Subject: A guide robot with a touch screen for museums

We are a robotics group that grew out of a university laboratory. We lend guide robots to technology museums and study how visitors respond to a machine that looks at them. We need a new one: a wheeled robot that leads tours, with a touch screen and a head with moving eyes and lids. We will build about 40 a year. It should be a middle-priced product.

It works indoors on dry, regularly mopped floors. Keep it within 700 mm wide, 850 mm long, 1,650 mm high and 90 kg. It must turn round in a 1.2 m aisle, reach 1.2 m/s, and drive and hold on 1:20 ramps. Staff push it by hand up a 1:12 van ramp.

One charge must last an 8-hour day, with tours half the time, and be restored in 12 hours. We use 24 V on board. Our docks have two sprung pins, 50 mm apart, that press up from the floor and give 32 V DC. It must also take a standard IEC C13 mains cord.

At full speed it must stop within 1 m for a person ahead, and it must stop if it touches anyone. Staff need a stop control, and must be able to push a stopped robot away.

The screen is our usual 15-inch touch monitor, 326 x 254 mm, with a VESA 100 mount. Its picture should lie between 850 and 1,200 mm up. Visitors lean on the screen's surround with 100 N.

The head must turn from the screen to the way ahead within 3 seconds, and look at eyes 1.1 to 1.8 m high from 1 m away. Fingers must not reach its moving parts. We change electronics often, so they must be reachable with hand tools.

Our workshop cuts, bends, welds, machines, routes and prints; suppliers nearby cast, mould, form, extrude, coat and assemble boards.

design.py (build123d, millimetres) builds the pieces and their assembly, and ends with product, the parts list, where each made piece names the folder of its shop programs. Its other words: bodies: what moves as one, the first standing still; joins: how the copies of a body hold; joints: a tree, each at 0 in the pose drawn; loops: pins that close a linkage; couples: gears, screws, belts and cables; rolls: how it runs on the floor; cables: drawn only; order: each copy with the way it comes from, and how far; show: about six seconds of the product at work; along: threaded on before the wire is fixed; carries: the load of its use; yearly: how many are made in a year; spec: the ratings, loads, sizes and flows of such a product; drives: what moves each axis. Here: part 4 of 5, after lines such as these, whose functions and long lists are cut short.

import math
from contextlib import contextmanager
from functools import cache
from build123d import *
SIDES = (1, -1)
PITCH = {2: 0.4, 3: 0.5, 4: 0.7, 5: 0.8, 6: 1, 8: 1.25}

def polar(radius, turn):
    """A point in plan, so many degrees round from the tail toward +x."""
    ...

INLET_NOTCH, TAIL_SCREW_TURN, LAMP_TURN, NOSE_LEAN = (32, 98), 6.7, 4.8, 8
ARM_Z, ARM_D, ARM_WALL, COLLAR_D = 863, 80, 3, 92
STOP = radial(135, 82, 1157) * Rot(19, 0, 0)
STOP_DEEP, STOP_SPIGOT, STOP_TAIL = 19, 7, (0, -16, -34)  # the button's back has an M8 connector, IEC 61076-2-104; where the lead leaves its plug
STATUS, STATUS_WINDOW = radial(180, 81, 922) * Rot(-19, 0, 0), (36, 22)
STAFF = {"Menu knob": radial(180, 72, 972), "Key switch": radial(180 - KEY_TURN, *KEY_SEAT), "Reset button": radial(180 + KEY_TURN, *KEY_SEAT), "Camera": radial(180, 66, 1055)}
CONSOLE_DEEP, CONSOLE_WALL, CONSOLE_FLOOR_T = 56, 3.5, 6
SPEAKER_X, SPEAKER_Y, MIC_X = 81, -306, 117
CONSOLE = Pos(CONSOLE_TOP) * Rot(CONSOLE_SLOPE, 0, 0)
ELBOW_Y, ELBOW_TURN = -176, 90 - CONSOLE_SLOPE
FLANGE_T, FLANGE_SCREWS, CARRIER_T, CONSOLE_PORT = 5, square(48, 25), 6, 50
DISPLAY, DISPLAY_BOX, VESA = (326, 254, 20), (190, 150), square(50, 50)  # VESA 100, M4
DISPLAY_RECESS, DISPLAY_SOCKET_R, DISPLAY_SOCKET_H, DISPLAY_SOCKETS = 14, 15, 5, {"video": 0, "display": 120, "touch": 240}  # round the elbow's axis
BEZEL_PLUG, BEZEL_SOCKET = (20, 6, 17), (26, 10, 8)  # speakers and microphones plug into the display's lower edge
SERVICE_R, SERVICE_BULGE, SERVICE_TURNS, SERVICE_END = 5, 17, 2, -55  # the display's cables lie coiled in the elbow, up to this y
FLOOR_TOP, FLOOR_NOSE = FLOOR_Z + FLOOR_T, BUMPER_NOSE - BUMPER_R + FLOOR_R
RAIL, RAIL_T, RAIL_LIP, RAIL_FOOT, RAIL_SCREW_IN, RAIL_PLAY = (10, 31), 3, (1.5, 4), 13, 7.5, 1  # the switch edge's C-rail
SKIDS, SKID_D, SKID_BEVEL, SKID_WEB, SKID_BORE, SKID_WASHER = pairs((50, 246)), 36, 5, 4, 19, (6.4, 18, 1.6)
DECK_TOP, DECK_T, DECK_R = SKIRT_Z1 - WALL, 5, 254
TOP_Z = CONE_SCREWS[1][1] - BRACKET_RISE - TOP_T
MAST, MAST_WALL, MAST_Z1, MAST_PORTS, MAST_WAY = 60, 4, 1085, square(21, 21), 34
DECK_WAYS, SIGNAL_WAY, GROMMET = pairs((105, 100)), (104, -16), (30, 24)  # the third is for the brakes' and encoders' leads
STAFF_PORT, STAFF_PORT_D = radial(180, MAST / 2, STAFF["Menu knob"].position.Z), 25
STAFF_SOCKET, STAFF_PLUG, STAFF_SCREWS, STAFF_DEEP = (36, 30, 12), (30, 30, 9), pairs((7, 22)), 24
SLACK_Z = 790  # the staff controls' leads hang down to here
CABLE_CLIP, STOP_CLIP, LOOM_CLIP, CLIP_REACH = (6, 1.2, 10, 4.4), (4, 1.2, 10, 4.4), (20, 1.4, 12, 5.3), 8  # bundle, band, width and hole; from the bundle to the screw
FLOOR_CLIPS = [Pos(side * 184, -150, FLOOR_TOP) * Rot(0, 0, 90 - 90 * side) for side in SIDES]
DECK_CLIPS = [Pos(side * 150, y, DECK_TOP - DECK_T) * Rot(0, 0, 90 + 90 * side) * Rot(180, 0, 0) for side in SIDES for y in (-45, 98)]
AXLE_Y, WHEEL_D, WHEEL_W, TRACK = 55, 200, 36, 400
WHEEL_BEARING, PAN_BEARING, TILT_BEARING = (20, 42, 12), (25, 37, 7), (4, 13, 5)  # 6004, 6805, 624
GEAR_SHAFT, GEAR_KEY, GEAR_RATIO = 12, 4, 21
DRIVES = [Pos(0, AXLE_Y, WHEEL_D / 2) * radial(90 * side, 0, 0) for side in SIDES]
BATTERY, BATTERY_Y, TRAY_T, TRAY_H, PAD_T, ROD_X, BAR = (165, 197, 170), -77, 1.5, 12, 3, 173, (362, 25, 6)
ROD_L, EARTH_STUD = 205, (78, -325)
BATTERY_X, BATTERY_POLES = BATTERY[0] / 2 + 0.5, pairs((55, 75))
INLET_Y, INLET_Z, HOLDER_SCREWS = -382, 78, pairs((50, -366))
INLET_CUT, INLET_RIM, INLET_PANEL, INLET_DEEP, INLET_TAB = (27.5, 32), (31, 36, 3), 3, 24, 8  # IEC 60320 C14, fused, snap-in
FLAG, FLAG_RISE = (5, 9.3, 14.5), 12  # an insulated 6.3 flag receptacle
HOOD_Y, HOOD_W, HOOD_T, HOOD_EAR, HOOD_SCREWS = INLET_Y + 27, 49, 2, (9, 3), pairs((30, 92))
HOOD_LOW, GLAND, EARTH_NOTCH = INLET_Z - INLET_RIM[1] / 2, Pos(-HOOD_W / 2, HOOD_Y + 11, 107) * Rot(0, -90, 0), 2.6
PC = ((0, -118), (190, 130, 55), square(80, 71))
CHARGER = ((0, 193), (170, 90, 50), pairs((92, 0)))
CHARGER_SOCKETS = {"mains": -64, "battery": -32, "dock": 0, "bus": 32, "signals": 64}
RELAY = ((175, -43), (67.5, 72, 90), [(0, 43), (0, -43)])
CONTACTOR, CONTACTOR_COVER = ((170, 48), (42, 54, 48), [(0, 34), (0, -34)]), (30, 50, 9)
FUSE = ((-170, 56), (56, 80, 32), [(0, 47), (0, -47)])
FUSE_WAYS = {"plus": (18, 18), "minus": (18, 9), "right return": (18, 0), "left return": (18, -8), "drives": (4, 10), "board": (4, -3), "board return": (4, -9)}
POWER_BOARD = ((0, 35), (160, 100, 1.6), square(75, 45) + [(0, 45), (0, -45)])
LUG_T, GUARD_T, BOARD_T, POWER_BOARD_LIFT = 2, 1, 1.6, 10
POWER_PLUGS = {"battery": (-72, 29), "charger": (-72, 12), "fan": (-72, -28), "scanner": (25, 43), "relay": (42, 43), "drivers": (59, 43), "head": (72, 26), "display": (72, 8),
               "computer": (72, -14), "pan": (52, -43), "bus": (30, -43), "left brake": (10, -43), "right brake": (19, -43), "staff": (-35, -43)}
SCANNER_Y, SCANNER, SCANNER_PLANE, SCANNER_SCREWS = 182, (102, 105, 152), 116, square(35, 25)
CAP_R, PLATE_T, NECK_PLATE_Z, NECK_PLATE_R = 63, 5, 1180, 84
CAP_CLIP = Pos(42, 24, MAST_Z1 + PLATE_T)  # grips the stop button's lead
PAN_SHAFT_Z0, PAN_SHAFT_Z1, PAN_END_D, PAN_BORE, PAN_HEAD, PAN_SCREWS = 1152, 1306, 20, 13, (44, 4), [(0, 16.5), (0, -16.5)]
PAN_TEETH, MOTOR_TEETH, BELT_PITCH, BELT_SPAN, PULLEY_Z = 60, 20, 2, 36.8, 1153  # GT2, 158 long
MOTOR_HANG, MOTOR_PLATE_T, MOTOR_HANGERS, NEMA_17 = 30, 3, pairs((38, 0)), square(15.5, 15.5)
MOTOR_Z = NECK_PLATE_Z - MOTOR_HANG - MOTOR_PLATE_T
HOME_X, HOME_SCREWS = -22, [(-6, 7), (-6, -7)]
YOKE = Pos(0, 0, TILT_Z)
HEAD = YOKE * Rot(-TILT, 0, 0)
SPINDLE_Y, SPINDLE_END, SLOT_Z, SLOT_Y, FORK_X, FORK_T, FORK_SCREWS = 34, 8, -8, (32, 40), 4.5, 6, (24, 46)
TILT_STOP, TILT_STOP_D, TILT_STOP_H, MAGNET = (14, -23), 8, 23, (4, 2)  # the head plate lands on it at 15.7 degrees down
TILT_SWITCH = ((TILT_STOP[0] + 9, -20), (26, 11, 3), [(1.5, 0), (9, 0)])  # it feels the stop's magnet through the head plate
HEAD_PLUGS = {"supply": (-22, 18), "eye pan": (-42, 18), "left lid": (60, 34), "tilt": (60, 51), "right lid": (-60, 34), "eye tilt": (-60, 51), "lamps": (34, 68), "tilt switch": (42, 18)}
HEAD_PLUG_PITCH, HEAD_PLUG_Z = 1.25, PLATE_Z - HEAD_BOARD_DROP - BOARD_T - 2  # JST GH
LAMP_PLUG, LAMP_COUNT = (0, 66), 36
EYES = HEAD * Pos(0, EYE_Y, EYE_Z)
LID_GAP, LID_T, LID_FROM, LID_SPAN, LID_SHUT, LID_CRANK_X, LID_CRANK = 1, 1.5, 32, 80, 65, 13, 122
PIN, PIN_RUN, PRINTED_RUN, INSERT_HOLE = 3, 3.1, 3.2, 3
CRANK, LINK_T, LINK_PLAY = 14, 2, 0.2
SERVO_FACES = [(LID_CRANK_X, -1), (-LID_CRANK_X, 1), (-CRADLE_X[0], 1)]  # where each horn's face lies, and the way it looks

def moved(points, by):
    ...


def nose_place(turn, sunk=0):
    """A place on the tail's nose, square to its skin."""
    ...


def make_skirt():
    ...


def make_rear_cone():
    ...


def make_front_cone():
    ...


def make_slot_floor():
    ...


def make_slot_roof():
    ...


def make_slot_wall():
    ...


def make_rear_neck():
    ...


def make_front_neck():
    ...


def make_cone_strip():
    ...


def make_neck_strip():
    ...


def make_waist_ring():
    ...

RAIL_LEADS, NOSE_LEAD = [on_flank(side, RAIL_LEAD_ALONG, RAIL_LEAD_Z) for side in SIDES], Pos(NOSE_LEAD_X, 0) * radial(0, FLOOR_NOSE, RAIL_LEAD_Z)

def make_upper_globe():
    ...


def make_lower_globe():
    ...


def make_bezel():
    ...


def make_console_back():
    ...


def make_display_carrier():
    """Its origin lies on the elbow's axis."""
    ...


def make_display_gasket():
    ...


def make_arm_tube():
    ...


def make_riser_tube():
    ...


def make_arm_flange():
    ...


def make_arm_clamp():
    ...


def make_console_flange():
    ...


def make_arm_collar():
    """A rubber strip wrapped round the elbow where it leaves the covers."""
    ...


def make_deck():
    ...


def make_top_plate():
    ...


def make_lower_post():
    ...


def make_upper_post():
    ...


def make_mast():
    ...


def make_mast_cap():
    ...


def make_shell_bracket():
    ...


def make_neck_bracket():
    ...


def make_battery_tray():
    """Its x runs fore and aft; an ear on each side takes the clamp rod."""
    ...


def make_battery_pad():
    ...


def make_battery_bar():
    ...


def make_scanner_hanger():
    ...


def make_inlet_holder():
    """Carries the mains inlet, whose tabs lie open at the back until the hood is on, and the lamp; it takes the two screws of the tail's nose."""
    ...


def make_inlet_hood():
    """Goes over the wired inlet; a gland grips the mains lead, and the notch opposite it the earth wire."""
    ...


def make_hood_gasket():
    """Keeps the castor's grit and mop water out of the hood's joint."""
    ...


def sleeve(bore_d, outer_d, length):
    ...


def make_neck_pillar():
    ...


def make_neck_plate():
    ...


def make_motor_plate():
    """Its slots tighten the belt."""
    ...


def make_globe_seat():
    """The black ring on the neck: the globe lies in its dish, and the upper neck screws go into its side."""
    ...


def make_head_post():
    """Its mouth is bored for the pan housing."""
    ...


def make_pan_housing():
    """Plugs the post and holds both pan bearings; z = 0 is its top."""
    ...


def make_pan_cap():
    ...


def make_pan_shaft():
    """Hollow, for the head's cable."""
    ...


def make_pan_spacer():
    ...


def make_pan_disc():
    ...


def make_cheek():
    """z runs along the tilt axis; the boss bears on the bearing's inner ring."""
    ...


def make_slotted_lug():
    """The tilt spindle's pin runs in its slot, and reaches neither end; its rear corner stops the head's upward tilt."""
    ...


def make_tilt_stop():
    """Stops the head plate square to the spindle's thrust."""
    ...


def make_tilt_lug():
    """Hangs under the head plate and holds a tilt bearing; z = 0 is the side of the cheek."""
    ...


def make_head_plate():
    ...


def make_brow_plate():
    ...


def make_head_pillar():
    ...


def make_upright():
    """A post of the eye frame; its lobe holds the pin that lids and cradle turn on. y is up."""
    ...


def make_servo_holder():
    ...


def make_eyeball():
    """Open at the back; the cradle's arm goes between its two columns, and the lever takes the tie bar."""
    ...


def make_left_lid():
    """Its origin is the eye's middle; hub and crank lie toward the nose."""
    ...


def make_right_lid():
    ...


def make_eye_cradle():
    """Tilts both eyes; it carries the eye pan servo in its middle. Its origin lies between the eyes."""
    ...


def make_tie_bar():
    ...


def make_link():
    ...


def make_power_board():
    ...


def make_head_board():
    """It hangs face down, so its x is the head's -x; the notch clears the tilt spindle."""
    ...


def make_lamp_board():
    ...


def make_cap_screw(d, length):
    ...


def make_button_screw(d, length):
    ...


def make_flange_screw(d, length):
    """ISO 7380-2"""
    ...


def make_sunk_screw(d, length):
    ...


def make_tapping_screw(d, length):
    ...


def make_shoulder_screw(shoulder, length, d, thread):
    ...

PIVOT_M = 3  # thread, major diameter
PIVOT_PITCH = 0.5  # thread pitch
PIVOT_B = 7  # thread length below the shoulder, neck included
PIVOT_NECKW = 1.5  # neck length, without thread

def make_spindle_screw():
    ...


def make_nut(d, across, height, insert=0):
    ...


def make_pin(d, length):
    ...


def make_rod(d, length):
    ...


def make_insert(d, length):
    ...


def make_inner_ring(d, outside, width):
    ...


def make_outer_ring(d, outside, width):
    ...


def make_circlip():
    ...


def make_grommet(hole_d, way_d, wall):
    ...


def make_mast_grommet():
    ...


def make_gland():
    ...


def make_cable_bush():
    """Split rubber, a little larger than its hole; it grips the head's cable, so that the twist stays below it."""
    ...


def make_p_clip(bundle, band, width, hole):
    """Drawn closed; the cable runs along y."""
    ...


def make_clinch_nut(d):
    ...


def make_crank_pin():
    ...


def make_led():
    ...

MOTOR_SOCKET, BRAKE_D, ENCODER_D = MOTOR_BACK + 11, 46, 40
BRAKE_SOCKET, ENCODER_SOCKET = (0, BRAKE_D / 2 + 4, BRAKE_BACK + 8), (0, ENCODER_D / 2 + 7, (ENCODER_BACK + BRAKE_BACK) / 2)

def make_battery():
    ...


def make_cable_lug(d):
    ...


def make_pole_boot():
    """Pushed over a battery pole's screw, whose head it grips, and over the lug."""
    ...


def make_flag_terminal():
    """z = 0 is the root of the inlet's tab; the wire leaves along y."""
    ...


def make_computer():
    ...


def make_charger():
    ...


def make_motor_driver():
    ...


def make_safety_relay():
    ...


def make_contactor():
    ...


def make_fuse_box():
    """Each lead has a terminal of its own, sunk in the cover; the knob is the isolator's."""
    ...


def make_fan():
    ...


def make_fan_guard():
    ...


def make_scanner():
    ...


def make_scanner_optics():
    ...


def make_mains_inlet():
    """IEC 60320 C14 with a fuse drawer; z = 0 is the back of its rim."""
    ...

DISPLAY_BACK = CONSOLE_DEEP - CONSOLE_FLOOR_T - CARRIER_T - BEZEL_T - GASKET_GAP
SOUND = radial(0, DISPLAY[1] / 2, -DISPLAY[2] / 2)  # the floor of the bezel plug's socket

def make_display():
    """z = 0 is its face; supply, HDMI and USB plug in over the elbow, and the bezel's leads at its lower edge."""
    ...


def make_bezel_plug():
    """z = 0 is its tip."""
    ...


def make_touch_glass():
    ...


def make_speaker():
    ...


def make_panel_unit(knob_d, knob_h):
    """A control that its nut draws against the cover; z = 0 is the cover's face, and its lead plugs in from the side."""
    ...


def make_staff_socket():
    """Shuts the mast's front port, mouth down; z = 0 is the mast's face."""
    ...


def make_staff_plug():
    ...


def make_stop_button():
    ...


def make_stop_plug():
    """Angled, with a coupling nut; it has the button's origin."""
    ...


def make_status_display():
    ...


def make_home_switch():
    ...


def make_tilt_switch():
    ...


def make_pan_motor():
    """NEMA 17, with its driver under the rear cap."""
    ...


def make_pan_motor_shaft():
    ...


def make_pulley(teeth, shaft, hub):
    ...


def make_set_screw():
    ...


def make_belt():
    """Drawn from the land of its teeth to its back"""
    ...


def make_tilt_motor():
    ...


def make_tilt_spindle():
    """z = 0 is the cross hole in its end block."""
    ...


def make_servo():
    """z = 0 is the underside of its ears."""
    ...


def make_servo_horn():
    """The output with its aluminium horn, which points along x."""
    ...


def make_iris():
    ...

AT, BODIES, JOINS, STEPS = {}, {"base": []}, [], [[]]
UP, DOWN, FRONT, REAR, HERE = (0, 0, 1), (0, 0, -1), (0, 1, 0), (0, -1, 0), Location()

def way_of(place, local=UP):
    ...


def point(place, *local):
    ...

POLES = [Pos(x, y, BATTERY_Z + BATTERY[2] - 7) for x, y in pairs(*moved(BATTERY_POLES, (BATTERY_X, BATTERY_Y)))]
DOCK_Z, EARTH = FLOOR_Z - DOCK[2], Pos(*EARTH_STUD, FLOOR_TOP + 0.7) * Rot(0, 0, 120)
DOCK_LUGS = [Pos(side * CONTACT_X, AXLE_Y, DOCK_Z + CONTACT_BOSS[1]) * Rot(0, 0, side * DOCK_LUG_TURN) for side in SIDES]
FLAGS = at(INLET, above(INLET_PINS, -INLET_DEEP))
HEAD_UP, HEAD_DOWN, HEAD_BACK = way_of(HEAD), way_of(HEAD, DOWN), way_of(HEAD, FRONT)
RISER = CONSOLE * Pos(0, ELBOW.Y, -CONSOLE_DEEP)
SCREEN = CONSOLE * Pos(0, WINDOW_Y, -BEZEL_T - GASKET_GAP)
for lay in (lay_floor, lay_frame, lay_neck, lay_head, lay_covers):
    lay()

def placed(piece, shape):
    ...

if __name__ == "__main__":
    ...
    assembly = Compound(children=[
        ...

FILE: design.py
        *placed("Button screw M5x16", make_button_screw(5, 16)),  # Button screw M5x16
        *placed("Inlet holder", make_inlet_holder()),  # Inlet holder
        *placed("Insert M4x8", make_insert(4, 8)),  # Insert M4x8
        *placed("Mains inlet", make_mains_inlet()),  # Mains inlet
        *placed("Flag terminal", make_flag_terminal()),  # Flag terminal
        *placed("Inlet hood", make_inlet_hood()),  # Inlet hood
        *placed("Hood gasket", make_hood_gasket()),  # Hood gasket
        *placed("Gland", make_gland()),  # Gland
        *placed("Gland nut", make_nut(12, 18, 6)),  # Gland nut
        *placed("Charge lamp", make_led()),  # Charge lamp
        *placed("Button screw M4x10", make_button_screw(4, 10)),  # Button screw M4x10
        *placed("Charger", make_charger()),  # Charger
        *placed("Button screw M4x8", make_button_screw(4, 8)),  # Button screw M4x8
        *placed("Motor driver", make_motor_driver()),  # Motor driver
        *placed("Battery tray", make_battery_tray()),  # Battery tray
        *placed("Clamp rod", make_rod(6, ROD_L)),  # Clamp rod
        *placed("Nut M6", make_nut(6, 10, 5.2)),  # Nut M6
        *placed("Battery pad", make_battery_pad()),  # Battery pad
        *placed("Battery", make_battery()),  # Battery
        *placed("Battery bar", make_battery_bar()),  # Battery bar
        *placed("Lock nut M6", make_nut(6, 10, 5.2, 1.8)),  # Lock nut M6
        *placed("Cable lug", make_cable_lug(6)),  # Cable lug
        *placed("Serrated washer", sleeve(6.4, 11, 0.7)),  # Serrated washer
        *placed("Earth lug", make_cable_lug(6)),  # Earth lug
        *placed("Cap screw M6x10", make_cap_screw(6, 10)),  # Cap screw M6x10
        *placed("Button screw M6x12", make_button_screw(6, 12)),  # Button screw M6x12
        *placed("Large washer", sleeve(*SKID_WASHER)),  # Large washer
        *placed("Pole boot", make_pole_boot()),  # Pole boot
        *placed("Cap screw M6x8", make_cap_screw(6, 8)),  # Cap screw M6x8
        *placed("Cable clip", make_p_clip(*CABLE_CLIP)),  # Cable clip
        *placed("Lower post", make_lower_post()),  # Lower post
        *placed("Deck", make_deck()),  # Deck
        *placed("Upper post", make_upper_post()),  # Upper post
        *placed("Grommet", make_grommet(*GROMMET, DECK_T)),  # Grommet
        *placed("Computer", make_computer()),  # Computer
        *placed("Safety relay", make_safety_relay()),  # Safety relay
        *placed("Contactor", make_contactor()),  # Contactor
        *placed("Fuse box", make_fuse_box()),  # Fuse box
        *placed("Fan", make_fan()),  # Fan
        *placed("Fan guard", make_fan_guard()),  # Fan guard
        *placed("Cap screw M4x30", make_cap_screw(4, 30)),  # Cap screw M4x30
        *placed("Spacer M3x10", sleeve(3.2, 6, 10)),  # Spacer M3x10
        *placed("Power board", make_power_board()),  # Power board
        *placed("Button screw M3x16", make_button_screw(3, 16)),  # Button screw M3x16
        *placed("Scanner hanger", make_scanner_hanger()),  # Scanner hanger
        *placed("Scanner", make_scanner()),  # Scanner
        *placed("Scanner optics", make_scanner_optics()),  # Scanner optics
        *placed("Button screw M5x8", make_button_screw(5, 8)),  # Button screw M5x8
        *placed("Top plate", make_top_plate()),  # Top plate
        *placed("Mast", make_mast()),  # Mast
        *placed("Mast grommet", make_mast_grommet()),  # Mast grommet
        *placed("Staff socket", make_staff_socket()),  # Staff socket
        *placed("Staff plug", make_staff_plug()),  # Staff plug
        *placed("Shell bracket", make_shell_bracket()),  # Shell bracket
        *placed("Clinch nut M5", make_clinch_nut(5)),  # Clinch nut M5
        *placed("Loom clip", make_p_clip(*LOOM_CLIP)),  # Loom clip
        *placed("Skirt", make_skirt()),  # Skirt
        *placed("Flange screw M4x10", make_flange_screw(4, 10)),  # Flange screw M4x10
        *placed("Flange screw M5x16", make_flange_screw(5, 16)),  # Flange screw M5x16
        *placed("Neck bracket", make_neck_bracket()),  # Neck bracket
        *placed("Mast cap", make_mast_cap()),  # Mast cap
        *placed("Stop clip", make_p_clip(*STOP_CLIP)),  # Stop clip
        *placed("Neck pillar", make_neck_pillar()),  # Neck pillar
        *placed("Neck plate", make_neck_plate()),  # Neck plate
        *placed("Head post", make_head_post()),  # Head post
        *placed("Pan housing", make_pan_housing()),  # Pan housing
        *placed("Pin 3x14", make_pin(3, 14)),  # Pin 3x14
        *placed("Pan shaft", make_pan_shaft()),  # Pan shaft
        *placed("Bearing 6805 inner ring", make_inner_ring(*PAN_BEARING)),  # Bearing 6805 inner ring
        *placed("Bearing 6805 outer ring", make_outer_ring(*PAN_BEARING)),  # Bearing 6805 outer ring
        *placed("Pan cap", make_pan_cap()),  # Pan cap
        *placed("Pan spacer", make_pan_spacer()),  # Pan spacer
        *placed("Circlip", make_circlip()),  # Circlip
        *placed("Sunk screw M3x8", make_sunk_screw(3, 8)),  # Sunk screw M3x8
        *placed("Home switch", make_home_switch()),  # Home switch
        *placed("Button screw M3x12", make_button_screw(3, 12)),  # Button screw M3x12
        *placed("Pan pulley", make_pulley(PAN_TEETH, PAN_END_D, 30)),  # Pan pulley
        *placed("Home magnet", make_pin(*MAGNET)),  # Home magnet
        *placed("Set screw M3x5", make_set_screw()),  # Set screw M3x5
        *placed("Spacer M4x30", sleeve(4.2, 8, 30)),  # Spacer M4x30
        *placed("Motor plate", make_motor_plate()),  # Motor plate
        *placed("Pan motor", make_pan_motor()),  # Pan motor
        *placed("Pan motor shaft", make_pan_motor_shaft()),  # Pan motor shaft
        *placed("Button screw M3x6", make_button_screw(3, 6)),  # Button screw M3x6
        *placed("Motor pulley", make_pulley(MOTOR_TEETH, 5, 16)),  # Motor pulley
        *placed("Pan belt", make_belt()),  # Pan belt
        *placed("Washer M4", sleeve(4.3, 9, 0.8)),  # Washer M4
        *placed("Cap screw M4x40", make_cap_screw(4, 40)),  # Cap screw M4x40
        *placed("Globe seat", make_globe_seat()),  # Globe seat
        *placed("Lower globe", make_lower_globe()),  # Lower globe
        *placed("Button screw M4x12", make_button_screw(4, 12)),  # Button screw M4x12
        *placed("Button screw M4x16", make_button_screw(4, 16)),  # Button screw M4x16
        *placed("Brow plate", make_brow_plate()),  # Brow plate
        *placed("Upright", make_upright()),  # Upright
        *placed("Button screw M3x8", make_button_screw(3, 8)),  # Button screw M3x8
        *placed("Pin 3x30", make_pin(3, 30)),  # Pin 3x30
        *placed("Servo holder", make_servo_holder()),  # Servo holder
        *placed("Servo", make_servo()),  # Servo
        *placed("Servo horn", make_servo_horn()),  # Servo horn
        *placed("Cap screw M2x5", make_cap_screw(2, 5)),  # Cap screw M2x5
        *placed("Link", make_link()),  # Link
        *placed("Link screw", make_shoulder_screw(PIN, LINK_T + LINK_PLAY, 2, 3)),  # Link screw
        *placed("Left lid", make_left_lid()),  # Left lid
        *placed("Insert M2x4", make_insert(2, 4)),  # Insert M2x4
        *placed("Right lid", make_right_lid()),  # Right lid
        *placed("Eye cradle", make_eye_cradle()),  # Eye cradle
        *placed("Tapping screw 2.2x8", make_tapping_screw(2.2, 8)),  # Tapping screw 2.2x8
        *placed("Crank pin", make_crank_pin()),  # Crank pin
        *placed("Eyeball", make_eyeball()),  # Eyeball
        *placed("Pin 3x28", make_pin(3, 28)),  # Pin 3x28
        *placed("Iris", make_iris()),  # Iris
        *placed("Tie bar", make_tie_bar()),  # Tie bar
        *placed("Head pillar", make_head_pillar()),  # Head pillar
        *placed("Spacer M3x5", sleeve(3.2, 6, 5)),  # Spacer M3x5
        *placed("Lamp board", make_lamp_board()),  # Lamp board
        *placed("Button screw M3x10", make_button_screw(3, 10)),  # Button screw M3x10
        *placed("Head plate", make_head_plate()),  # Head plate
        *placed("Tilt lug", make_tilt_lug()),  # Tilt lug
        *placed("Tilt switch", make_tilt_switch()),  # Tilt switch
        *placed("Bearing 624 inner ring", make_inner_ring(*TILT_BEARING)),  # Bearing 624 inner ring
        *placed("Bearing 624 outer ring", make_outer_ring(*TILT_BEARING)),  # Bearing 624 outer ring
        *placed("Tilt motor", make_tilt_motor()),  # Tilt motor
        *placed("Tilt spindle", make_tilt_spindle()),  # Tilt spindle
        *placed("Spacer M3x6", sleeve(3.2, 6, 6)),  # Spacer M3x6
        *placed("Head board", make_head_board()),  # Head board
        *placed("Pan disc", make_pan_disc()),  # Pan disc
        *placed("Cable bush", make_cable_bush()),  # Cable bush
        *placed("Pin 3x8", make_pin(3, 8)),  # Pin 3x8
        *placed("Cheek", make_cheek()),  # Cheek
        *placed("Slotted lug", make_slotted_lug()),  # Slotted lug
        *placed("Tilt stop", make_tilt_stop()),  # Tilt stop
        *placed("Cap screw M4x12", make_cap_screw(4, 12)),  # Cap screw M4x12
        *placed("Spindle screw", make_spindle_screw()),  # Spindle screw
        *placed("Cap screw M4x8", make_cap_screw(4, 8)),  # Cap screw M4x8
        *placed("Upper globe", make_upper_globe()),  # Upper globe
        *placed("Cap screw M3x10", make_cap_screw(3, 10)),  # Cap screw M3x10
        *placed("Lock nut M3", make_nut(3, 5.5, 2.4, 1.6)),  # Lock nut M3
        *placed("Rear neck", make_rear_neck()),  # Rear neck
        *placed("Neck strip", make_neck_strip()),  # Neck strip
        *placed("Flange screw M5x8", make_flange_screw(5, 8)),  # Flange screw M5x8
        *placed("Waist ring", make_waist_ring()),  # Waist ring
        *placed("Arm flange", make_arm_flange()),  # Arm flange
        *placed("Arm tube", make_arm_tube()),  # Arm tube
        *placed("Riser tube", make_riser_tube()),  # Riser tube
        *placed("Console flange", make_console_flange()),  # Console flange
        *placed("Arm collar", make_arm_collar()),  # Arm collar
        *placed("Arm clamp", make_arm_clamp()),  # Arm clamp
        *placed("Cap screw M6x75", make_cap_screw(6, 75)),  # Cap screw M6x75
        *placed("Console back", make_console_back()),  # Console back
        *placed("Insert M3x6", make_insert(3, 6)),  # Insert M3x6
        *placed("Display", make_display()),  # Display
        *placed("Touch glass", make_touch_glass()),  # Touch glass
        *placed("Display carrier", make_display_carrier()),  # Display carrier
        *placed("Sunk screw M4x12", make_sunk_screw(4, 12)),  # Sunk screw M4x12
        *placed("Display gasket", make_display_gasket()),  # Display gasket
        *placed("Bezel plug", make_bezel_plug()),  # Bezel plug
        *placed("Bezel", make_bezel()),  # Bezel
        *placed("Speaker", make_speaker()),  # Speaker
        *placed("Microphone", make_pin(9.7, 4.5)),  # Microphone
        *placed("Sunk screw M3x12", make_sunk_screw(3, 12)),  # Sunk screw M3x12
        *placed("Rear cone", make_rear_cone()),  # Rear cone
        *placed("Cone strip", make_cone_strip()),  # Cone strip
        *placed("Front cone", make_front_cone()),  # Front cone
        *placed("Slot floor", make_slot_floor()),  # Slot floor
        *placed("Slot wall", make_slot_wall()),  # Slot wall
        *placed("Slot roof", make_slot_roof()),  # Slot roof
        *placed("Front neck", make_front_neck()),  # Front neck
        *placed("Status display", make_status_display()),  # Status display
        *placed("Stop button", make_stop_button()),  # Stop button
        *placed("Stop plug", make_stop_plug()),  # Stop plug
        *placed("Panel nut M22", make_nut(22, 26, 4)),  # Panel nut M22
        *placed("Menu knob", make_panel_unit(15, 12)),  # Menu knob
        *placed("Panel nut M12", make_nut(12, 14, 2.5)),  # Panel nut M12
        *placed("Key switch", make_panel_unit(11, 2)),  # Key switch
        *placed("Reset button", make_panel_unit(9, 1.5)),  # Reset button
        *placed("Camera", make_panel_unit(9, 1.5)),  # Camera
    ])


def made(material, finish, *names):
    return {name: {"folder": name.lower().replace(" ", "_"), "material": material, "finish": finish} for name in names}


def unit(what, grams, finish, material="ABS", **words):
    return {"bought": what, "grams": grams, "finish": finish, "material": material, **words}


def tapped(d, points, z0, z1, pitch=None):
    return [{"male": False, "d": d, "pitch": pitch or PITCH[d], "from": [x, y, z0], "to": [x, y, z1]} for x, y in points]


def threaded(d, pitch, z0, z1):
    return [{"male": True, "d": d, "pitch": pitch, "from": [0, 0, z0], "to": [0, 0, z1]}]


def hinge(name, on, moves, place, axis, span=None, **words):
    return {"name": name, "type": "hinge", "on": on, "moves": moves, "at": point(place), "axis": list(axis), **({"range": span} if span else {}), **words}


def look(pan, tilt, eye_pan=0, eye_tilt=0, lids=0):
    return {"move": {"head pan": pan, "head tilt": tilt, "eye pan": eye_pan, "eye tilt": eye_tilt, "left lid": lids, "right lid": lids}}


ALUMINIUM, SHEET_ALUMINIUM, TEAL, LIME = "aluminium 6061-T6", "aluminium 5052-H32", "#128c9a plastic", "#c6c81e paint"
STANDARDS = {"Cap screw": "ISO4762", "Button screw": "ISO7380", "Sunk screw": "ISO10642", "Set screw": "ISO4026", "Tapping screw": "TAPPING", "Nut": "ISO4032", "Lock nut": "ISO10511", "Clinch nut": "CLINCH", "Washer": "ISO7089", "Insert": "INSERT", "Dowel": "ISO2338", "Pin": "ISO2338"}
GEAR_MOTOR = f"brushless planetary gear motor 24 V 150 W, 3300 rpm, {GEAR_RATIO}:1, 7 N m, Hall sensors, 500 line safety encoder with two outputs, and spring-applied brake 0.3 N m, 24 V 6 W"
EDGE_UNIT = "safety switch edge 40 x 37, EPDM on an aluminium C-rail with foot, 1790 long, bent and mitred, a lead at each end"
NOSE_UNIT = "safety switch edge 40 x 37, EPDM on an aluminium C-rail with foot, 190 long, mitred, one lead and an 8k2 end resistor"
STAFF_UNIT = "latching plug and flange socket, 20 poles, keyed, 2 A"
WHEEL = "drive wheel 200 x 36, polyurethane on aluminium, bore 20 H7 with keyway 6"
CASTOR_UNIT = "swivel castor, top plate 100 x 85, 100 x 32 polyurethane, 25 trail, 150 kg"
SCANNER_UNIT = "safety laser scanner 270 degrees, 24 V 8 W, two safety outputs, four field sets chosen by two pairs of inputs"
DISPLAY_UNIT = "open-frame touch monitor 15 inch, 1024 x 768, LED backlight, HDMI, USB for touch and sound, stereo amplifier, two microphone inputs, 12 V 12 W"
PAN_UNIT = "NEMA 17 stepper motor 0.26 N m with CAN driver and home input, 24 V 1.3 A"
TILT_UNIT = "linear stepper actuator 36 mm, 12 V 0.25 A, 30 N, 40 mm/s, spindle with end block"
SERVO_UNIT = "hobby servo micro 13 g, metal gears, aluminium horn, 5 V, 0.18 N m"
ACROSS = (1, 0, 0)
LINKED = (("left lid", "left lid", *SERVO_FACES[0], LID_CRANK), ("right lid", "right lid", *SERVO_FACES[1], LID_CRANK), ("eye tilt", "cradle", *SERVO_FACES[2], 90))


def cable(d, colour, *route):
    """A cable along a route of corners, each rounded; a corner lies on the base unless it names its body."""
    stops = [(p[0], Vector(p[1])) if isinstance(p[0], str) else ("base", Vector(p)) for p in route]
    marks = []
    for k, ((first, a), (second, b)) in enumerate(zip(stops, stops[1:])):
        way, ease = (b - a).normalized(), min(5 * d, (b - a).length / 2)
        start, end = a + way * ease * (k > 0), b - way * ease * (k < len(stops) - 2)
        marks += [(first, start, way)] + [(second, end, way)] * ((end - start).length > 1)
    return {"d": d, "finish": f"{colour} plastic", "through": [[body, list(p), list(way)] for body, p, way in marks]}


def leads(d, colours, across, *route):
    """Single wires side by side along one route."""
    shifts = [Vector(across) * (1.1 * d * (k - (len(colours) - 1) / 2)) for k in range(len(colours))]
    return [cable(d, colour, *((p[0], Vector(p[1]) + by) if isinstance(p[0], str) else tuple(Vector(p) + by) for p in route)) for colour, by in zip(colours, shifts)]


def plug(name, rise=30):
    """The last two corners of a cable that comes down onto a socket of the power board."""
    x, y = moved([POWER_PLUGS[name]], POWER_BOARD[0])[0]
    z = DECK_TOP + POWER_BOARD_LIFT + BOARD_T
    return (x, y, z + rise), (x, y, z)


def port(x, out=22):
    """The last two corners of a cable that ends at a socket of the computer."""
    y = PC[0][1] + PC[1][1] / 2 + 3
    return (x, y + out, DECK_TOP + 20), (x, y, DECK_TOP + 20)


def way_up(side, dx, dy):
    """Up through a grommet of the deck."""
    return [(side * DECK_WAYS[0][0] + dx, DECK_WAYS[0][1] + dy, z) for z in (DECK_TOP - 45, DECK_TOP + 70)]


def from_drive(frame, socket, dx, dy, under, over):
    """From a socket on a wheel motor's tail, across under the deck, and up through the signal grommet."""
    start, (x, y) = point(frame, *socket), moved([SIGNAL_WAY], (dx, dy))[0]
    return start, (*start[:2], DECK_TOP - under), (x, y, DECK_TOP - under), (x, y, DECK_TOP + over)


LOOM_TURNS = {"video": 0, "display": 57, "pan": 104, "stop": 146, "staff": 195, "camera": 245, "touch": 297}
LOOM = {"head": (0, 0), **{name: polar(6.4, turn) for name, turn in LOOM_TURNS.items()}}


def down_mast(name, z):
    """Down the mast and through the loom's clip under it."""
    return (*LOOM[name], z), (*LOOM[name], TOP_Z - 90)


def along_side(side, y_shift=0):
    """From the tail along the floor, up the rear post, and through the clips under the deck, well inside the wheel."""
    k, over = SIDES.index(side), CABLE_CLIP[0] / 2 + CABLE_CLIP[1]
    (x0, y0, z0), (x1, y1, z1), (_, y2, _) = (point(clip, 0, 0, over) for clip in (FLOOR_CLIPS[k], *DECK_CLIPS[2 * k:2 * k + 2]))
    floor = [(side * 96, -326, 56), (side * 128, -274, 52), (x0, y0 - 33, z0), (x0, y0 + 44 + y_shift, z0)]
    return *floor, (x0, y0 + 44 + y_shift, z1 - 6), (x1, y1 - 32, z1), (x1, y2 + 35, z1)


def stud(unit, at, rise, height):
    """The first two corners of a cable that leaves a terminal on top of a unit on the deck."""
    (x, y), = moved([at], unit[0])
    return (x, y, DECK_TOP + height), (x, y, DECK_TOP + height + rise)


def fuse_way(name, rise=40):
    return stud(FUSE, FUSE_WAYS[name], rise, FUSE[1][2] - 3)


def charger_socket(name, rise, dx=0):
    """The last two corners of a cable that comes down onto the charger."""
    x, y, z = CHARGER_SOCKETS[name] + dx, CHARGER[0][1] - CHARGER[1][1] / 2 + 6, FLOOR_TOP + CHARGER[1][2] + 8
    return (x, y, z + rise), (x, y, z)


def from_flag(k):
    """The first corners of a core that leaves a tab of the mains inlet, through its flag terminal."""
    x, y, z = point(FLAGS[k], 0, 0, (FLAG[0] - 1) / 2 - FLAG[2])
    return point(FLAGS[k], 0, 0, -INLET_TAB), (x, y, z), (x, y, GLAND.position.Z)


def relay_pin(k, row, rise=40):
    """The last two corners of a cable that ends in the safety relay's front (1) or rear (-1) row."""
    x, y, z = RELAY[0][0] + 6 * k, RELAY[0][1] + row * (RELAY[1][1] / 2 - 7), DECK_TOP + RELAY[1][2] - 22
    return (x, y, z + rise), (x, y, z)


def in_head(*points):
    return [("head", point(HEAD, *p)) for p in points]


def head_plug(name, out):
    """The first two corners of a lead that leaves a socket under the head board."""
    x, y = HEAD_PLUGS[name]
    return in_head((x, y, HEAD_PLUG_Z), (x + out[0], y + out[1], HEAD_PLUG_Z))


def to_display(name):
    """From its socket down the elbow, in a loose coil that lets the console lift 100 off its flange, and on down the mast."""
    axis = FilletPolyline(RISER.position, (0, ELBOW_Y, ARM_Z), (0, SERVICE_END, ARM_Z), radius=60)
    turn, steps, socket = DISPLAY_SOCKETS[name], 8 * SERVICE_TURNS, CONSOLE_FLOOR_T + CARRIER_T + DISPLAY_RECESS - DISPLAY_SOCKET_H
    corners = [point(RISER, *polar(DISPLAY_SOCKET_R, turn), socket)]
    for t in (k / steps for k in range(steps + 1)):
        x, up = polar(DISPLAY_SOCKET_R + (SERVICE_R - DISPLAY_SOCKET_R) * t + SERVICE_BULGE * math.sin(math.pi * t), turn + 360 * SERVICE_TURNS * t)
        corners.append(tuple(axis @ t + Vector(ACROSS) * x + Vector(ACROSS).cross(axis % t) * up))
    return *corners, *down_mast(name, corners[-1][2])


def bezel_leads(d, colours, pin, *route):
    """A pair from the bezel plug to each side; its slack lies under the display, so that the bezel lifts clear of the plug."""
    _, y, z = point(CONSOLE.inverse() * SCREEN * SOUND, 0, 0, BEZEL_PLUG[2])
    corners, across = ((pin, y, z), (pin, y - 16, z), (pin, y - 16, route[0][2]), *route), way_of(CONSOLE, (0.7, 0.7, 0.7))
    return [lead for side in SIDES for lead in leads(d, colours, across, *(point(CONSOLE, side * x, y, z) for x, y, z in corners))]


def from_pole(k, out=30):
    return point(POLES[k], 0, 20, 3), point(POLES[k], 0, 20 + out, 3)


def from_control(name, lane):
    """The first two corners of a lead that leaves the side of a control in the front neck."""
    start = point(STAFF[name], -math.copysign(4, lane), 0, 3 - STAFF_DEEP)
    return start, (lane, *start[1:])


def to_staff(lane, pin):
    """Down past the arm's clamp into a loop of slack, and up again into the staff plug."""
    _, y, z = point(STAFF_PORT, 0, -20 - STAFF_PLUG[1] / 2, STAFF_SOCKET[2] / 2)
    low = SLACK_Z - abs(lane)
    return (lane, 50, z - 40), (lane, 50, low), (pin, 47, low), (pin, 47, z - 28), (pin, y, z - 8), (pin, y, z)


def from_staff(name, up):
    """From the back of the staff socket down the mast."""
    z = STAFF_PORT.position.Z + up
    return (LOOM[name][0], MAST / 2 - MAST_WALL, z), *down_mast(name, z)


def from_stop():
    """A free bow over the mast cap, through the clip, and down the mast by the cap's grommet."""
    x, y, z = point(CAP_CLIP, 0, 0, STOP_CLIP[0] / 2 + STOP_CLIP[1])
    bow = point(STOP, *STOP_TAIL), point(STOP * Pos(STOP_TAIL), 0, -26, 0), (-30, 22, z + 35), (-34, 40, z + 8)
    return *bow, (x, y + 20, z), (x, y - 18, z), (x, -7, z + 22), *down_mast("stop", z + 30)


def to_lamps(side):
    """The lamps' plus (1) or return (-1) wire. One socket hangs and the other stands, so the pair makes half a twist on its way up."""
    (x0, y0), (x1, y1), pin, back, top = HEAD_PLUGS["lamps"], LAMP_PLUG, side * HEAD_PLUG_PITCH / 2, 82, 96
    return in_head((x0 - pin, y0, HEAD_PLUG_Z), (x0 - pin, y0 + 11, HEAD_PLUG_Z), (x1, back + side, 60), (x1 + pin, back, top), (x1 + pin, y1, top))


PAIR, SERVO_LEADS, SWITCH_LEADS = ("red", "black"), ("red", "brown", "orange"), ("red", "black", "white")  # from pin 1: plus, ground, signal
MAINS_CORES = ("blue", "brown", "green")  # IEC 60320: seen from outside with earth uppermost, neutral is on the right and line on the left
CONTACTOR_OUT, CONTACTOR_IN = (stud(CONTACTOR, (0, y), 40, CONTACTOR[1][2] + CONTACTOR_COVER[2]) for y in (15, -15))
COIL = (CONTACTOR[0][0] + CONTACTOR[1][0] / 2, CONTACTOR[0][1], DECK_TOP + 20)

# Supply and wiring
# Battery, 24 V, 38 Ah: two blocks in series, 6 mm2, one lead to a lug -> fuse box with isolator. 30 A, 6 mm2 -> contactor; 15 A, 2.5 mm2 -> power board (XT60).
# Its negative bar takes the returns of the board and of each driver.
# Charging: mains inlet (230 V, T 2 A) or dock contacts (32 V DC, dead off the dock) -> charger, 8 A -> power board (XT30); the charger feeds the tail lamp.
# The mains lead has three cores, so the charger's case is earthed; a second wire from the inlet earths the floor plate.
# Energy: computer, display, lamps, camera and boards take 45 W ahead of the converters; scanner, safety relay, contactor, fan and the drivers' logic 21 W.
# The head and sound add 6 W (the steppers have current only while they move), and driving at 0.7 m/s 16 W with the brakes: 88 W on a tour, 80 W over a day of half tours.
# 8 hours take 27 of the 34 Ah that the blocks give at that rate. With a fifth left the robot ends its tour and docks by itself, well before the cut-off.
# On the dock, drives, display and head sleep and the rest takes 2 A, so 6 A put the day's charge back in 8 hours, with the absorption phase.
# Drive rail, 24 V, 2 x 10 A (20 A peak), 4 mm2: contactor -> two motor drivers -> wheel motors; each motor cable also holds Hall sensors and encoder.
# Brakes, 24 V, 2 x 0.25 A, from the power board, through a diode each from the safety relay's brake output and from the key switch.
# The board's controller chops them down to 12 V, 3 W in all, once they are open, and lets them fall in at rest.
# The key has three positions: push, off and run. At push it feeds the brakes straight from the battery side, whatever has stopped the robot and
# below the cut-off too, while all else is off; the key can't be drawn there and springs back to off when let go, so the robot isn't left free to roll.
# Drivers and brakes both slow the robot at 2 m/s2 at most (0.5 m from full speed); it would pitch onto its skids at 3.
# Stop circuit, 24 V, 0.3 A: stop button and switch edge -> safety relay. It has both drivers brake at once, and 1 s later takes their torque off, drops the brakes and
# opens the contactor, whose mirror contact it checks. The scanner stops them likewise, but leaves the contactor shut.
# The stop button's two contacts are two channels with different test pulses, in one sheathed four-core lead that shares no plug; a short or a break in it is a stop.
# After the button or the edge, the relay closes again only when the reset button is pressed and let go (staff plug -> power board -> relay).
# If the edge is still pressed then, it lets the robot only creep back the way it came.
# The switch edge is one chain: relay -> long strip, end to end -> nose, with the 8k2 resistor at its far end.
# The charger's inhibit contact opens while the cord is in, and the relay then keeps the contactor open.
# Safe speed: each encoder's second output -> safety relay, which chooses the scanner's field by the wheels' speed and direction, and stops a wheel that is too fast for it.
# Ahead of the bumper the fields reach 0.16 m up to 0.25 m/s, 0.33 m up to 0.7 and 0.8 m up to 1.4: braking, 0.1 s of response and 0.1 m of margin.
# To back, turn on the spot or dock, the fourth set ends at the bumper, and the relay holds the edge to 0.25 m/s, which the bumper's hollow takes up.
# Key switch (0.75 A fuse) -> relay on the power board (10 A fuse), which its controller drops below 22 V to spare the batteries.
# Switched 24 V, 3 A fuse: scanner, safety relay with contactor and brakes, fan, the drivers' logic with the encoders, and the pan motor with its driver and home switch.
# 12 V, 5 A converter, 2.3 A used: computer (USB to camera, touch screen and sound, HDMI to the display), and the board's own 5 V.
# 12 V, 5 A converter, 3.5 A at the peak, switched by the controller: display (3 A fuse; speakers and microphones hang on its bezel plug) and head board (2 A fuse).
# Head board, 12 V, 2 A at the peak: stepper driver -> tilt actuator; 5 V, 3 A -> four servos (0.75 A fuse each) and the tilt switch (0.1 A); 0.2 A fuse -> lamp board, 0.12 A.
# 5 V, 0.1 A on the power board: status display and menu knob. All leads of the front neck but the stop button's end in the staff plug.
# CAN joins computer, power board, motor drivers, charger, pan motor and head board. Sockets of one shape have one voltage and one order of pins.
CABLES = [
    cable(6, "black", *from_pole(2, 26), *from_pole(3, 26)[::-1]),
    cable(6, "red", *from_pole(1, 45), *way_up(-1, -6.5, 3.5), *fuse_way("plus")[::-1]),
    cable(6, "black", *from_pole(0, 45), *way_up(-1, -6, -3), *fuse_way("minus")[::-1]),
    cable(6, "red", *fuse_way("drives", 84), (-70, 70, 390), (120, 70, 390), *CONTACTOR_IN[::-1]),
    *(cable(3.6, colour, *fuse_way(name, 66), *((x, y + dy, z) for x, y, z in plug("battery", 82))) for name, colour, dy in (("board", "red", -3.6), ("board return", "black", 3.6))),
    *(cable(4.5, "black", *fuse_way(name), *way_up(-1, *way)[::-1], (side * 40, 139, 160), (side * 40, 139, 70)) for side, name, way in ((1, "right return", (-1.5, -8)), (-1, "left return", (3.5, -7)))),
    *(cable(4.5, "red", *CONTACTOR_OUT, *way_up(1, 5, 3 * side)[::-1], (side * 60, 139, 150), (side * 60, 139, 70)) for side in SIDES),
    *(cable(7, "grey", (side * 62, 101, 70), (side * 62, 101, 180), (side * MOTOR_SOCKET, AXLE_Y, 180), (side * MOTOR_SOCKET, AXLE_Y, 135)) for side in SIDES),
    *(cable(3, "blue", *from_drive(frame, BRAKE_SOCKET, -4, 3 * side, 36 + 2 * side, 94 + 3 * side), (48, 2 * side - 19, 371 + 3 * side), *plug(name, 82 + 3 * side))
      for side, frame, name in zip(SIDES, DRIVES, ("right brake", "left brake"))),
    *(cable(4, "green", *from_drive(frame, ENCODER_SOCKET, 4, 3 * side, 45 + 3 * side, 118 + 3 * side), *relay_pin(-4.5 + side / 2, -1, 50 + 3 * side)) for side, frame in zip(SIDES, DRIVES)),
    cable(4, "purple", *plug("drivers", 50)[::-1], *way_up(1, -3, 7)[::-1], (85, 139, 140), (85, 139, 70)),
    cable(4, "purple", (78, 139, 70), (78, 139, 105), (-85, 139, 105), (-85, 139, 70)),
    cable(4, "purple", (-78, 139, 70), (-78, 139, 122), *charger_socket("bus", 28)),
    cable(3, "yellow", *relay_pin(-3, 1, 50)[::-1], (146, 60, 395), *way_up(1, -1, 1)[::-1], (94, 139, 140), (94, 139, 70)),
    cable(3, "yellow", (70, 139, 70), (70, 139, 96), (-94, 139, 96), (-94, 139, 70)),
    cable(3, "yellow", *charger_socket("signals", 70, -6)[::-1], *way_up(1, -7, -1), (146, 52, 402), *relay_pin(-1, 1, 58)),
    *(cable(2, colour, *from_flag(k), point(GLAND)) for k, colour in enumerate(MAINS_CORES)),
    cable(6, "black", point(GLAND), point(GLAND, 0, 0, 46), *along_side(-1), (-100, 150, 225), *charger_socket("mains", 60)),
    cable(2.5, "green", *from_flag(2), (12, HOOD_Y + EARTH_NOTCH / 2, GLAND.position.Z), (44, HOOD_Y + EARTH_NOTCH / 2, GLAND.position.Z), point(EARTH, 0, 36, 5), point(EARTH, 0, 19.5, 3)),
    *leads(1.1, PAIR, ACROSS, point(nose_place(LAMP_TURN, 12.5)), point(nose_place(LAMP_TURN, 24)), (64, -354, INLET_Z), *along_side(1, -4), (100, 150, 225), *charger_socket("signals", 60, 6)),
    *(cable(3.5, colour, point(lug, 0, 13, 2), point(lug, 0, 25, 3), (side * 3, 92, 52), (side * 3, 128, 118), *charger_socket("dock", 24, side * 3))
      for side, lug, colour in zip(SIDES, DOCK_LUGS, ("red", "black"))),
    cable(6, "grey", *charger_socket("battery", 80)[::-1], *way_up(-1, 6.5, 0), *plug("charger", 60)),
    cable(3, "black", point(RAIL_LEADS[0], 0, 0, RAIL_T), point(RAIL_LEADS[0], 0, 0, -22), *((x, y, z - 1.2) for x, y, z in along_side(1, -9)), (118, 116, 236), *way_up(1, 0, -8), (150, 56, 385), *relay_pin(-2, 1)),
    cable(2.5, "black", point(RAIL_LEADS[1], 0, 0, RAIL_T), point(RAIL_LEADS[1], 0, 0, -26), point(NOSE_LEAD, 0, 0, -24), point(NOSE_LEAD, 0, 0, RAIL_T)),
    cable(4, "yellow", (10, SCANNER_Y - 52.5, 312), (10, 100, 312), (25, 100, 345), *plug("scanner", 56)),
    cable(4, "yellow", (12, SCANNER_Y - 52.5, 322), (12, 105, 322), (140, 76, 400), *relay_pin(0, 1, 55)),
    cable(4, "yellow", (24, SCANNER_Y - 52.5, 322), (24, 105, 322), (146, 82, 400), *relay_pin(1, 1, 55)),
    cable(5, "green", (-10, SCANNER_Y - 52.5, 322), (-10, 95, 322), (-20, 20, 345), *port(-20, 28)),
    cable(4, "grey", *plug("relay", 118)[::-1], (160, 66, 407), *relay_pin(2, 1, 62)),
    cable(4, "grey", *relay_pin(3, 1, 25)[::-1], (COIL[0] + 24, 4, 370), (COIL[0] + 24, 4, COIL[2]), (COIL[0] + 24, *COIL[1:]), COIL),
    *leads(1.5, PAIR, FRONT, (-155, -8, 298), (-110, -5, 298), (-100, 0, 325), *plug("fan", 36)),
    cable(5, "black", *plug("computer", 60)[::-1], (60, -20, 350), *port(60, 28)),
    cable(4, "purple", *plug("bus", 45)[::-1], (20, -30, 335), *port(20)),
    cable(5, "black", *to_display("display"), *plug("display", 90)),
    cable(7, "grey", *to_display("video"), (0, -22, 400), *port(0, 28)),
    cable(4, "black", *to_display("touch"), (40, -28, 400), *port(40)),
    *bezel_leads(1.5, PAIR, 2.5, (16, -250, -39), (SPEAKER_X, -250, -39), (SPEAKER_X, SPEAKER_Y + 8, -39), (SPEAKER_X, SPEAKER_Y + 8, -22)),
    *bezel_leads(1.2, ("white", "black"), 7.5, (30, -262, -33), (MIC_X, -262, -33), (MIC_X, SPEAKER_Y, -30), (MIC_X, SPEAKER_Y, -10.5)),
    cable(5, "purple", (12, -BELT_SPAN + 18, MOTOR_Z - 40), (10, -4, MOTOR_Z - 40), *down_mast("pan", MAST_Z1 - 10), *plug("pan", 90)),
    cable(3, "black", (HOME_X - 10, 0, NECK_PLATE_Z - 3), (-42, 0, NECK_PLATE_Z - 5), (-38, -15, MOTOR_Z - 30), (-32, -BELT_SPAN, MOTOR_Z - 40), (-18, -BELT_SPAN, MOTOR_Z - 40)),
    *(cable(2.5, "grey", *from_control(name, lane), *to_staff(lane, pin)) for name, lane, pin in (("Menu knob", 26, 9), ("Key switch", 32, 5), ("Reset button", -32, -5), ("Camera", -36, -1))),
    cable(2.5, "grey", point(STATUS, 0, 0, -14), point(STATUS, 0, 0, -28), *to_staff(-26, -9)),
    cable(4, "yellow", *from_stop(), (150, -40, 430), *relay_pin(0, -1, 65)),
    cable(5, "grey", *from_staff("staff", -3), *plug("staff", 90)),
    cable(3, "black", *from_staff("camera", 5), (-40, -28, 400), *port(-40)),
    cable(4, "orange", *in_head((*HEAD_PLUGS["supply"], 4.5)), ("pan", point(YOKE, 0, 0, 2)), ("pan", (0, 0, PAN_SHAFT_Z1 - 5)), *down_mast("head", PAN_SHAFT_Z0), *plug("head", 100)),
    *(lead for side, lid in zip(SIDES, ("left lid", "right lid")) for lead in leads(1, SERVO_LEADS[::-side], HEAD_BACK, *head_plug(lid, (side * 13, 0)), *in_head((side * 73, 20, 61), (side * 62, -20, 61), (side * 44.2, -20, 61)))),
    *leads(1, SERVO_LEADS, HEAD_BACK, *head_plug("eye tilt", (-16, 0)), *in_head((-97, 10, 61), (-97, -13.3, 61))),
    *leads(1, SERVO_LEADS[::-1], ACROSS, *head_plug("eye pan", (0, -40)), *in_head((-5, -20, 6), (-4, -18, 30)), ("cradle", point(EYES, 0, 50, -22)), ("cradle", point(EYES, 0, 32.7, -22))),
    *leads(1, (*PAIR, "green", "blue"), HEAD_BACK, *head_plug("tilt", (15, 0)), *in_head((75, 30, 40), (45, SPINDLE_Y, 40), (18, SPINDLE_Y, 40))),
    *leads(1, SWITCH_LEADS[::-1], (0.7, 0, 0.7), *head_plug("tilt switch", (0, -40)), *in_head((48, -34, 6), (50, -34, 21), (48, TILT_SWITCH[0][1], 20), (TILT_SWITCH[0][0] + 13, TILT_SWITCH[0][1], 19.5))),
    *(cable(1, colour, *to_lamps(side)) for side, colour in zip(SIDES, PAIR)),
]

product = {
    "name": "Museum guide robot",
    "yearly": 40,
    "pieces": {
        **made("ABS", TEAL, "Skirt", "Rear cone", "Front cone", "Rear neck", "Front neck"),
        **made("ABS", "black plastic", "Slot floor", "Slot wall", "Slot roof"),
        **made("acrylic", "clear", "Upper globe", "Lower globe"),
        **made("rubber EPDM", "black rubber", "Cone strip", "Neck strip", "Waist ring", "Arm collar", "Battery pad"),
        **made("foam", "black", "Display gasket"),  # open-cell polyurethane
        **made("foam", "black", "Hood gasket"),  # closed-cell EPDM sponge
        **made("ABS", LIME, "Bezel"),
        **made("PA12", LIME, "Console back"),
        **made("PA12", "white plastic", "Eyeball"),
        **made("PA12", "light grey plastic", "Left lid", "Right lid", "Eye cradle"),
        **made("PA12", "black plastic", "Inlet holder", "Inlet hood"),
        **made("acetal (POM)", "black plastic", "Globe seat", "Skid"),
        **made("phenolic laminate", "brown plastic", "Dock block"),
        **made("acetal (POM)", "white plastic", "Link", "Tie bar"),
        **made(ALUMINIUM, "aluminium", "Floor plate", "Deck", "Top plate", "Mast cap", "Battery bar", "Drive block", "Bearing cap", "Display carrier", "Arm clamp", "Neck pillar", "Motor plate",
               "Pan housing", "Pan cap", "Pan shaft", "Pan spacer", "Pan disc", "Head plate", "Brow plate", "Head pillar", "Upright", "Tilt lug", "Tilt stop"),
        **made(ALUMINIUM, "black anodised aluminium", "Cheek", "Slotted lug"),
        **made(ALUMINIUM, "#8d8c88 paint", "Arm flange", "Arm tube", "Riser tube", "Console flange"),
        **made(ALUMINIUM, "#d9d6d2 paint", "Neck plate", "Head post"),
        **made("aluminium 6063-T6", "aluminium", "Lower post", "Upper post", "Mast"),
        **made(SHEET_ALUMINIUM, "aluminium", "Scanner hanger", "Servo holder"),
        **made("mild steel S235", "zinc steel", "Castor bridge", "Battery tray", "Shell bracket", "Neck bracket"),
        **made("steel C45", "blackened steel", "Axle", "Axle spacer"),
        **made("brass C360", "nickel", "Dock contact"),
        **made("FR4", "green", "Power board", "Head board", "Lamp board"),
        **{name: {"bought": f"{STANDARDS[name.rpartition(' ')[0]]} {name.split()[-1]}", "finish": "brass" if "Insert" in name else "stainless steel"} for name in AT if name.rpartition(" ")[0] in STANDARDS},
        **{name: {"bought": f"BEARING {name.split()[1]}"} for name in AT if name.endswith(("inner ring", "outer ring"))},
        **{name: {"bought": f"aluminium spacer, plain, {name.split()[1]}", "material": ALUMINIUM, "finish": "aluminium"} for name in AT if name.startswith("Spacer")},
        **{f"Flange screw M{d}x{length}": unit(f"flanged button screw ISO 7380-2 M{d} x {length}", grams, "stainless steel", "stainless steel 304", threads=threaded(d, PITCH[d], 0, -length))
           for d, length, grams in ((4, 10, 1.5), (5, 8, 2.3), (5, 16, 3.3))},
        "Sunk screw M3x12": {"bought": "ISO10642 M3x12", "finish": "blackened steel"},
        "Gland": {"bought": "GLAND M12", "finish": "black plastic"},
        "Gland nut": {"bought": "ISO4035 M12x1.5"},
        "Clamp rod": {"bought": f"ROD M6x{ROD_L}"},
        "Home magnet": {"bought": "MAGNET 4x2"},
        "Charge lamp": {"bought": "LED 3", "finish": "white"},
        "Axle washer": unit("heavy washer DIN 6340, 8.4 x 23 x 4", 11, "zinc steel", "steel"),
        **{f"Bearing 6004 {ring} ring": unit("ball bearing 6004-2RS, 20 x 42 x 12, sealed on both sides", grams, "ground steel", "steel") for ring, grams in (("inner", 17), ("outer", 52))},
        "Large washer": unit("large washer ISO 7093, 6.4 x 18 x 1.6", 2.8, "stainless steel", "stainless steel 304"),
        "Spring washer": unit("spring lock washer M4, DIN 127 B, 4.1 x 7.6 x 0.9", 0.2, "stainless steel", "stainless spring steel 301"),
        "Wedge lock washer": unit("wedge lock washer pair DIN 25201, 8.7 x 13.5 x 2.5", 1.5, "zinc steel", "steel"),
        "Crank pin": unit("tubular rivet DIN 7340 A 3 x 7, as a headed pin", 0.2, "brass", "brass"),
        "Wheel key": unit("parallel key DIN 6885 A 6 x 6 x 22", 6, "steel", "steel C45"),
        "Circlip": unit("external circlip DIN 471 25 x 1.2", 2, "blackened steel", "spring steel", flexible=True),
        "Grommet": unit("rubber grommet 30 x 24 x 5", 4, "black rubber", "rubber"),
        "Mast grommet": unit("oval rubber grommet 45 x 25, way 39 x 19, groove 4", 5, "black rubber", "rubber"),
        "Cable clip": unit("nylon P-clip 6 mm, 10 wide, M4, black", 0.6, "black plastic", "PA6"),
        "Stop clip": unit("nylon P-clip 4 mm, 10 wide, M4, black", 0.5, "black plastic", "PA6"),
        "Loom clip": unit("nylon P-clip 20 mm, 12 wide, M5, black", 2, "black plastic", "PA6"),
        "Dock lug": unit("ring terminal M4, 2.5 mm2", 1, "tin", "copper"),
        "Cable lug": unit("ring terminal M6, 6 mm2", 4, "tin", "copper"),
        "Earth lug": unit("ring terminal M6, 1.5 mm2", 3, "tin", "copper"),
        "Pole boot": unit("battery terminal boot for an M6 ring terminal", 2, "black rubber", "rubber"),
        "Flag terminal": unit("insulated flag receptacle 6.3 x 0.8, 0.75 to 2.5 mm2", 1.3, "blue plastic", "PA6"),
        "Serrated washer": unit("serrated lock washer DIN 6798 A 6.4", 0.4, "zinc steel", "spring steel"),
        "Cable bush": unit("split rubber cable bush 13 x 4", 0.7, "black rubber", "rubber"),
        "Fan guard": unit("finger guard 60 x 60", 10, "black plastic", "PA6"),
        "Link screw": unit("shoulder screw 3 x 2.2, M2", 0.4, "stainless steel", "stainless steel 303", threads=threaded(2, 0.4, -2.2, -5.2)),
        "Spindle screw": unit("shoulder screw 4 x 8, M3, 12.9", 1.9, "blackened steel", "alloy steel 12.9", threads=threaded(PIVOT_M, PIVOT_PITCH, -PIVOT_NECKW, -PIVOT_B)),
        "Panel nut M22": unit("panel nut M22 x 1.5", 2, "black plastic", "PA6", threads=tapped(22, [(0, 0)], 0, 4, 1.5)),
        "Panel nut M12": unit("panel nut M12 x 1", 1.2, "nickel", "brass", threads=tapped(12, [(0, 0)], 0, 2.5, 1)),
        "Bumper": unit(EDGE_UNIT, 1700, "#262524 rubber", "rubber EPDM"),
        "Bumper rail": unit(EDGE_UNIT, 730, "aluminium", "aluminium 6063-T6"),
        "Bumper nose": unit(NOSE_UNIT, 160, "#262524 rubber", "rubber EPDM"),
        "Nose rail": unit(NOSE_UNIT, 65, "aluminium", "aluminium 6063-T6"),
        "Wheel centre": unit(WHEEL, 950, "aluminium", ALUMINIUM),
        "Tyre": unit(WHEEL, 340, "dark grey rubber", "rubber"),
        "Wheel gear": unit(GEAR_MOTOR, 850, "steel", "steel"),
        "Wheel motor": unit(GEAR_MOTOR, 520, "black paint", "steel"),
        "Wheel brake": unit(GEAR_MOTOR, 220, "zinc steel", "steel"),
        "Gear output": unit(GEAR_MOTOR, 45, "ground steel", "steel"),
        "Castor plate": unit(CASTOR_UNIT, 295, "zinc steel", "steel"),
        "Castor fork": unit(CASTOR_UNIT, 304, "zinc steel", "steel"),
        "Castor wheel": unit(CASTOR_UNIT, 198, "grey", "rubber"),
        "Battery": unit("lead-gel battery 12 V 38 Ah, 197 x 165 x 170", 13200, "#55585c plastic", threads=tapped(6, BATTERY_POLES, BATTERY[2] - 7, BATTERY[2] - 19)),
        "Charger": unit("sealed battery charger 230 V to 24 V 8 A, 230 W, earthed case, with a 32 V DC dock input behind a diode, CAN, drive inhibit contact and lamp output", 1300, "black anodised aluminium", ALUMINIUM),
        "Motor driver": unit("brushless servo driver 24 V, 10 A, 20 A peak, CAN, separate logic supply, inrush limiter, quick stop and safe torque off inputs", 220, "#28487c paint", ALUMINIUM),
        "Computer": unit("passively cooled embedded computer, low-voltage dual core, solid-state disk, CAN and WLAN, 12 V 25 W", 2200, "black anodised aluminium", ALUMINIUM),
        "Safety relay": unit("configurable safety relay with motion monitor for two encoders; pulsed two-channel stop, monitored reset, scanner, 8k2 edge, inhibit and feedback inputs; "
                             "instant, delayed, brake and field outputs, 24 V 5 W", 420, "yellow plastic"),
        "Contactor": unit("DC contactor 50 A with mirror contact and terminal cover, coil with economiser, 24 V 1.7 W", 210, "black plastic"),
        "Fuse box": unit("covered battery fuse box with 50 A isolator, 30 A and 15 A blade fuses and negative bar", 220, "red plastic"),
        "Fan": unit("fan 60 x 25, 24 V 2 W", 60, "black plastic"),
        "Scanner": unit(SCANNER_UNIT, 900, "#e8c010 paint", ALUMINIUM, threads=tapped(5, SCANNER_SCREWS, 0, 9)),
        "Scanner optics": unit(SCANNER_UNIT, 300, "black plastic", "PC"),
        "Mains inlet": unit("IEC appliance inlet C14, 10 A, with fuse T 2 A, snap-in, 3 mm panel", 17, "black plastic", "PA6"),
        "Display": unit(DISPLAY_UNIT, 2300, "zinc steel", "steel", threads=tapped(4, VESA, -DISPLAY_BACK, 9 - DISPLAY_BACK)),
        "Touch glass": unit(DISPLAY_UNIT, 380, "#232a38 paint", "glass"),
        "Bezel plug": unit("latching crimp plug, 8 poles, keyed, 2 A", 1.5, "white plastic", "PA6"),
        "Speaker": unit("speaker 50 mm, 8 ohm, 3 W, with adhesive gasket", 45, "black paint", "steel"),
        "Microphone": unit("electret microphone 9.7 x 4.5", 1, "aluminium", ALUMINIUM),
        "Stop button": unit("emergency stop button 22 mm, short body, twist release, 2 NC on a 4-pole M8 connector, 24 V 1 A", 30, "#2a1210 plastic",
                            threads=threaded(22, 1.5, 0, -9) + threaded(8, 1, -STOP_DEEP, -STOP_DEEP - STOP_SPIGOT)),
        "Stop plug": unit("angled cable connector M8, 4 poles, keyed, moulded on a sheathed lead, 30 V 3 A", 6, "black plastic", "PA6", threads=tapped(8, [(0, 0)], -STOP_DEEP, -STOP_DEEP - STOP_SPIGOT - 1, 1)),
        "Status display": unit("graphic status display 128 x 64, panel mount, 5 V", 18, "dark grey plastic"),
        "Menu knob": unit("panel rotary encoder with push knob, M12", 14, "black plastic", threads=threaded(12, 1, 0, 6 - STAFF_DEEP)),
        "Key switch": unit("key switch M12, three positions, springs back from the left one, key trapped there, 24 V 1 A", 16, "chrome", "zinc", threads=threaded(12, 1, 0, 6 - STAFF_DEEP)),
        "Reset button": unit("push button M12, 1 NO, 24 V 1 A", 8, "black plastic", threads=threaded(12, 1, 0, 6 - STAFF_DEEP)),
        "Camera": unit("USB bullet camera M12, 5 V 1 W", 12, "black plastic", threads=threaded(12, 1, 0, 6 - STAFF_DEEP)),
        "Staff socket": unit(STAFF_UNIT, 16, "black plastic", "PA6"),
        "Staff plug": unit(STAFF_UNIT, 10, "black plastic", "PA6"),
        "Home switch": unit("Hall switch with screw lugs, 24 V", 5, "black plastic"),
        "Tilt switch": unit("flat Hall switch with screw holes, open collector, 5 V", 2, "black plastic"),
        "Pan motor": unit(PAN_UNIT, 245, "black paint", "steel", threads=tapped(3, NEMA_17, 0, -4.5)),
        "Pan motor shaft": unit(PAN_UNIT, 7, "ground steel", "steel"),
        "Pan pulley": unit("timing pulley GT2, 60 teeth, 6 mm belt, bore 20", 26, "aluminium", ALUMINIUM, threads=[{"male": False, "d": 3, "pitch": 0.5, "from": [10, 0, 3.5], "to": [15, 0, 3.5]}]),
        "Motor pulley": unit("timing pulley GT2, 20 teeth, 6 mm belt, bore 5", 6, "aluminium", ALUMINIUM, threads=[{"male": False, "d": 3, "pitch": 0.5, "from": [2.5, 0, 3.5], "to": [8, 0, 3.5]}]),
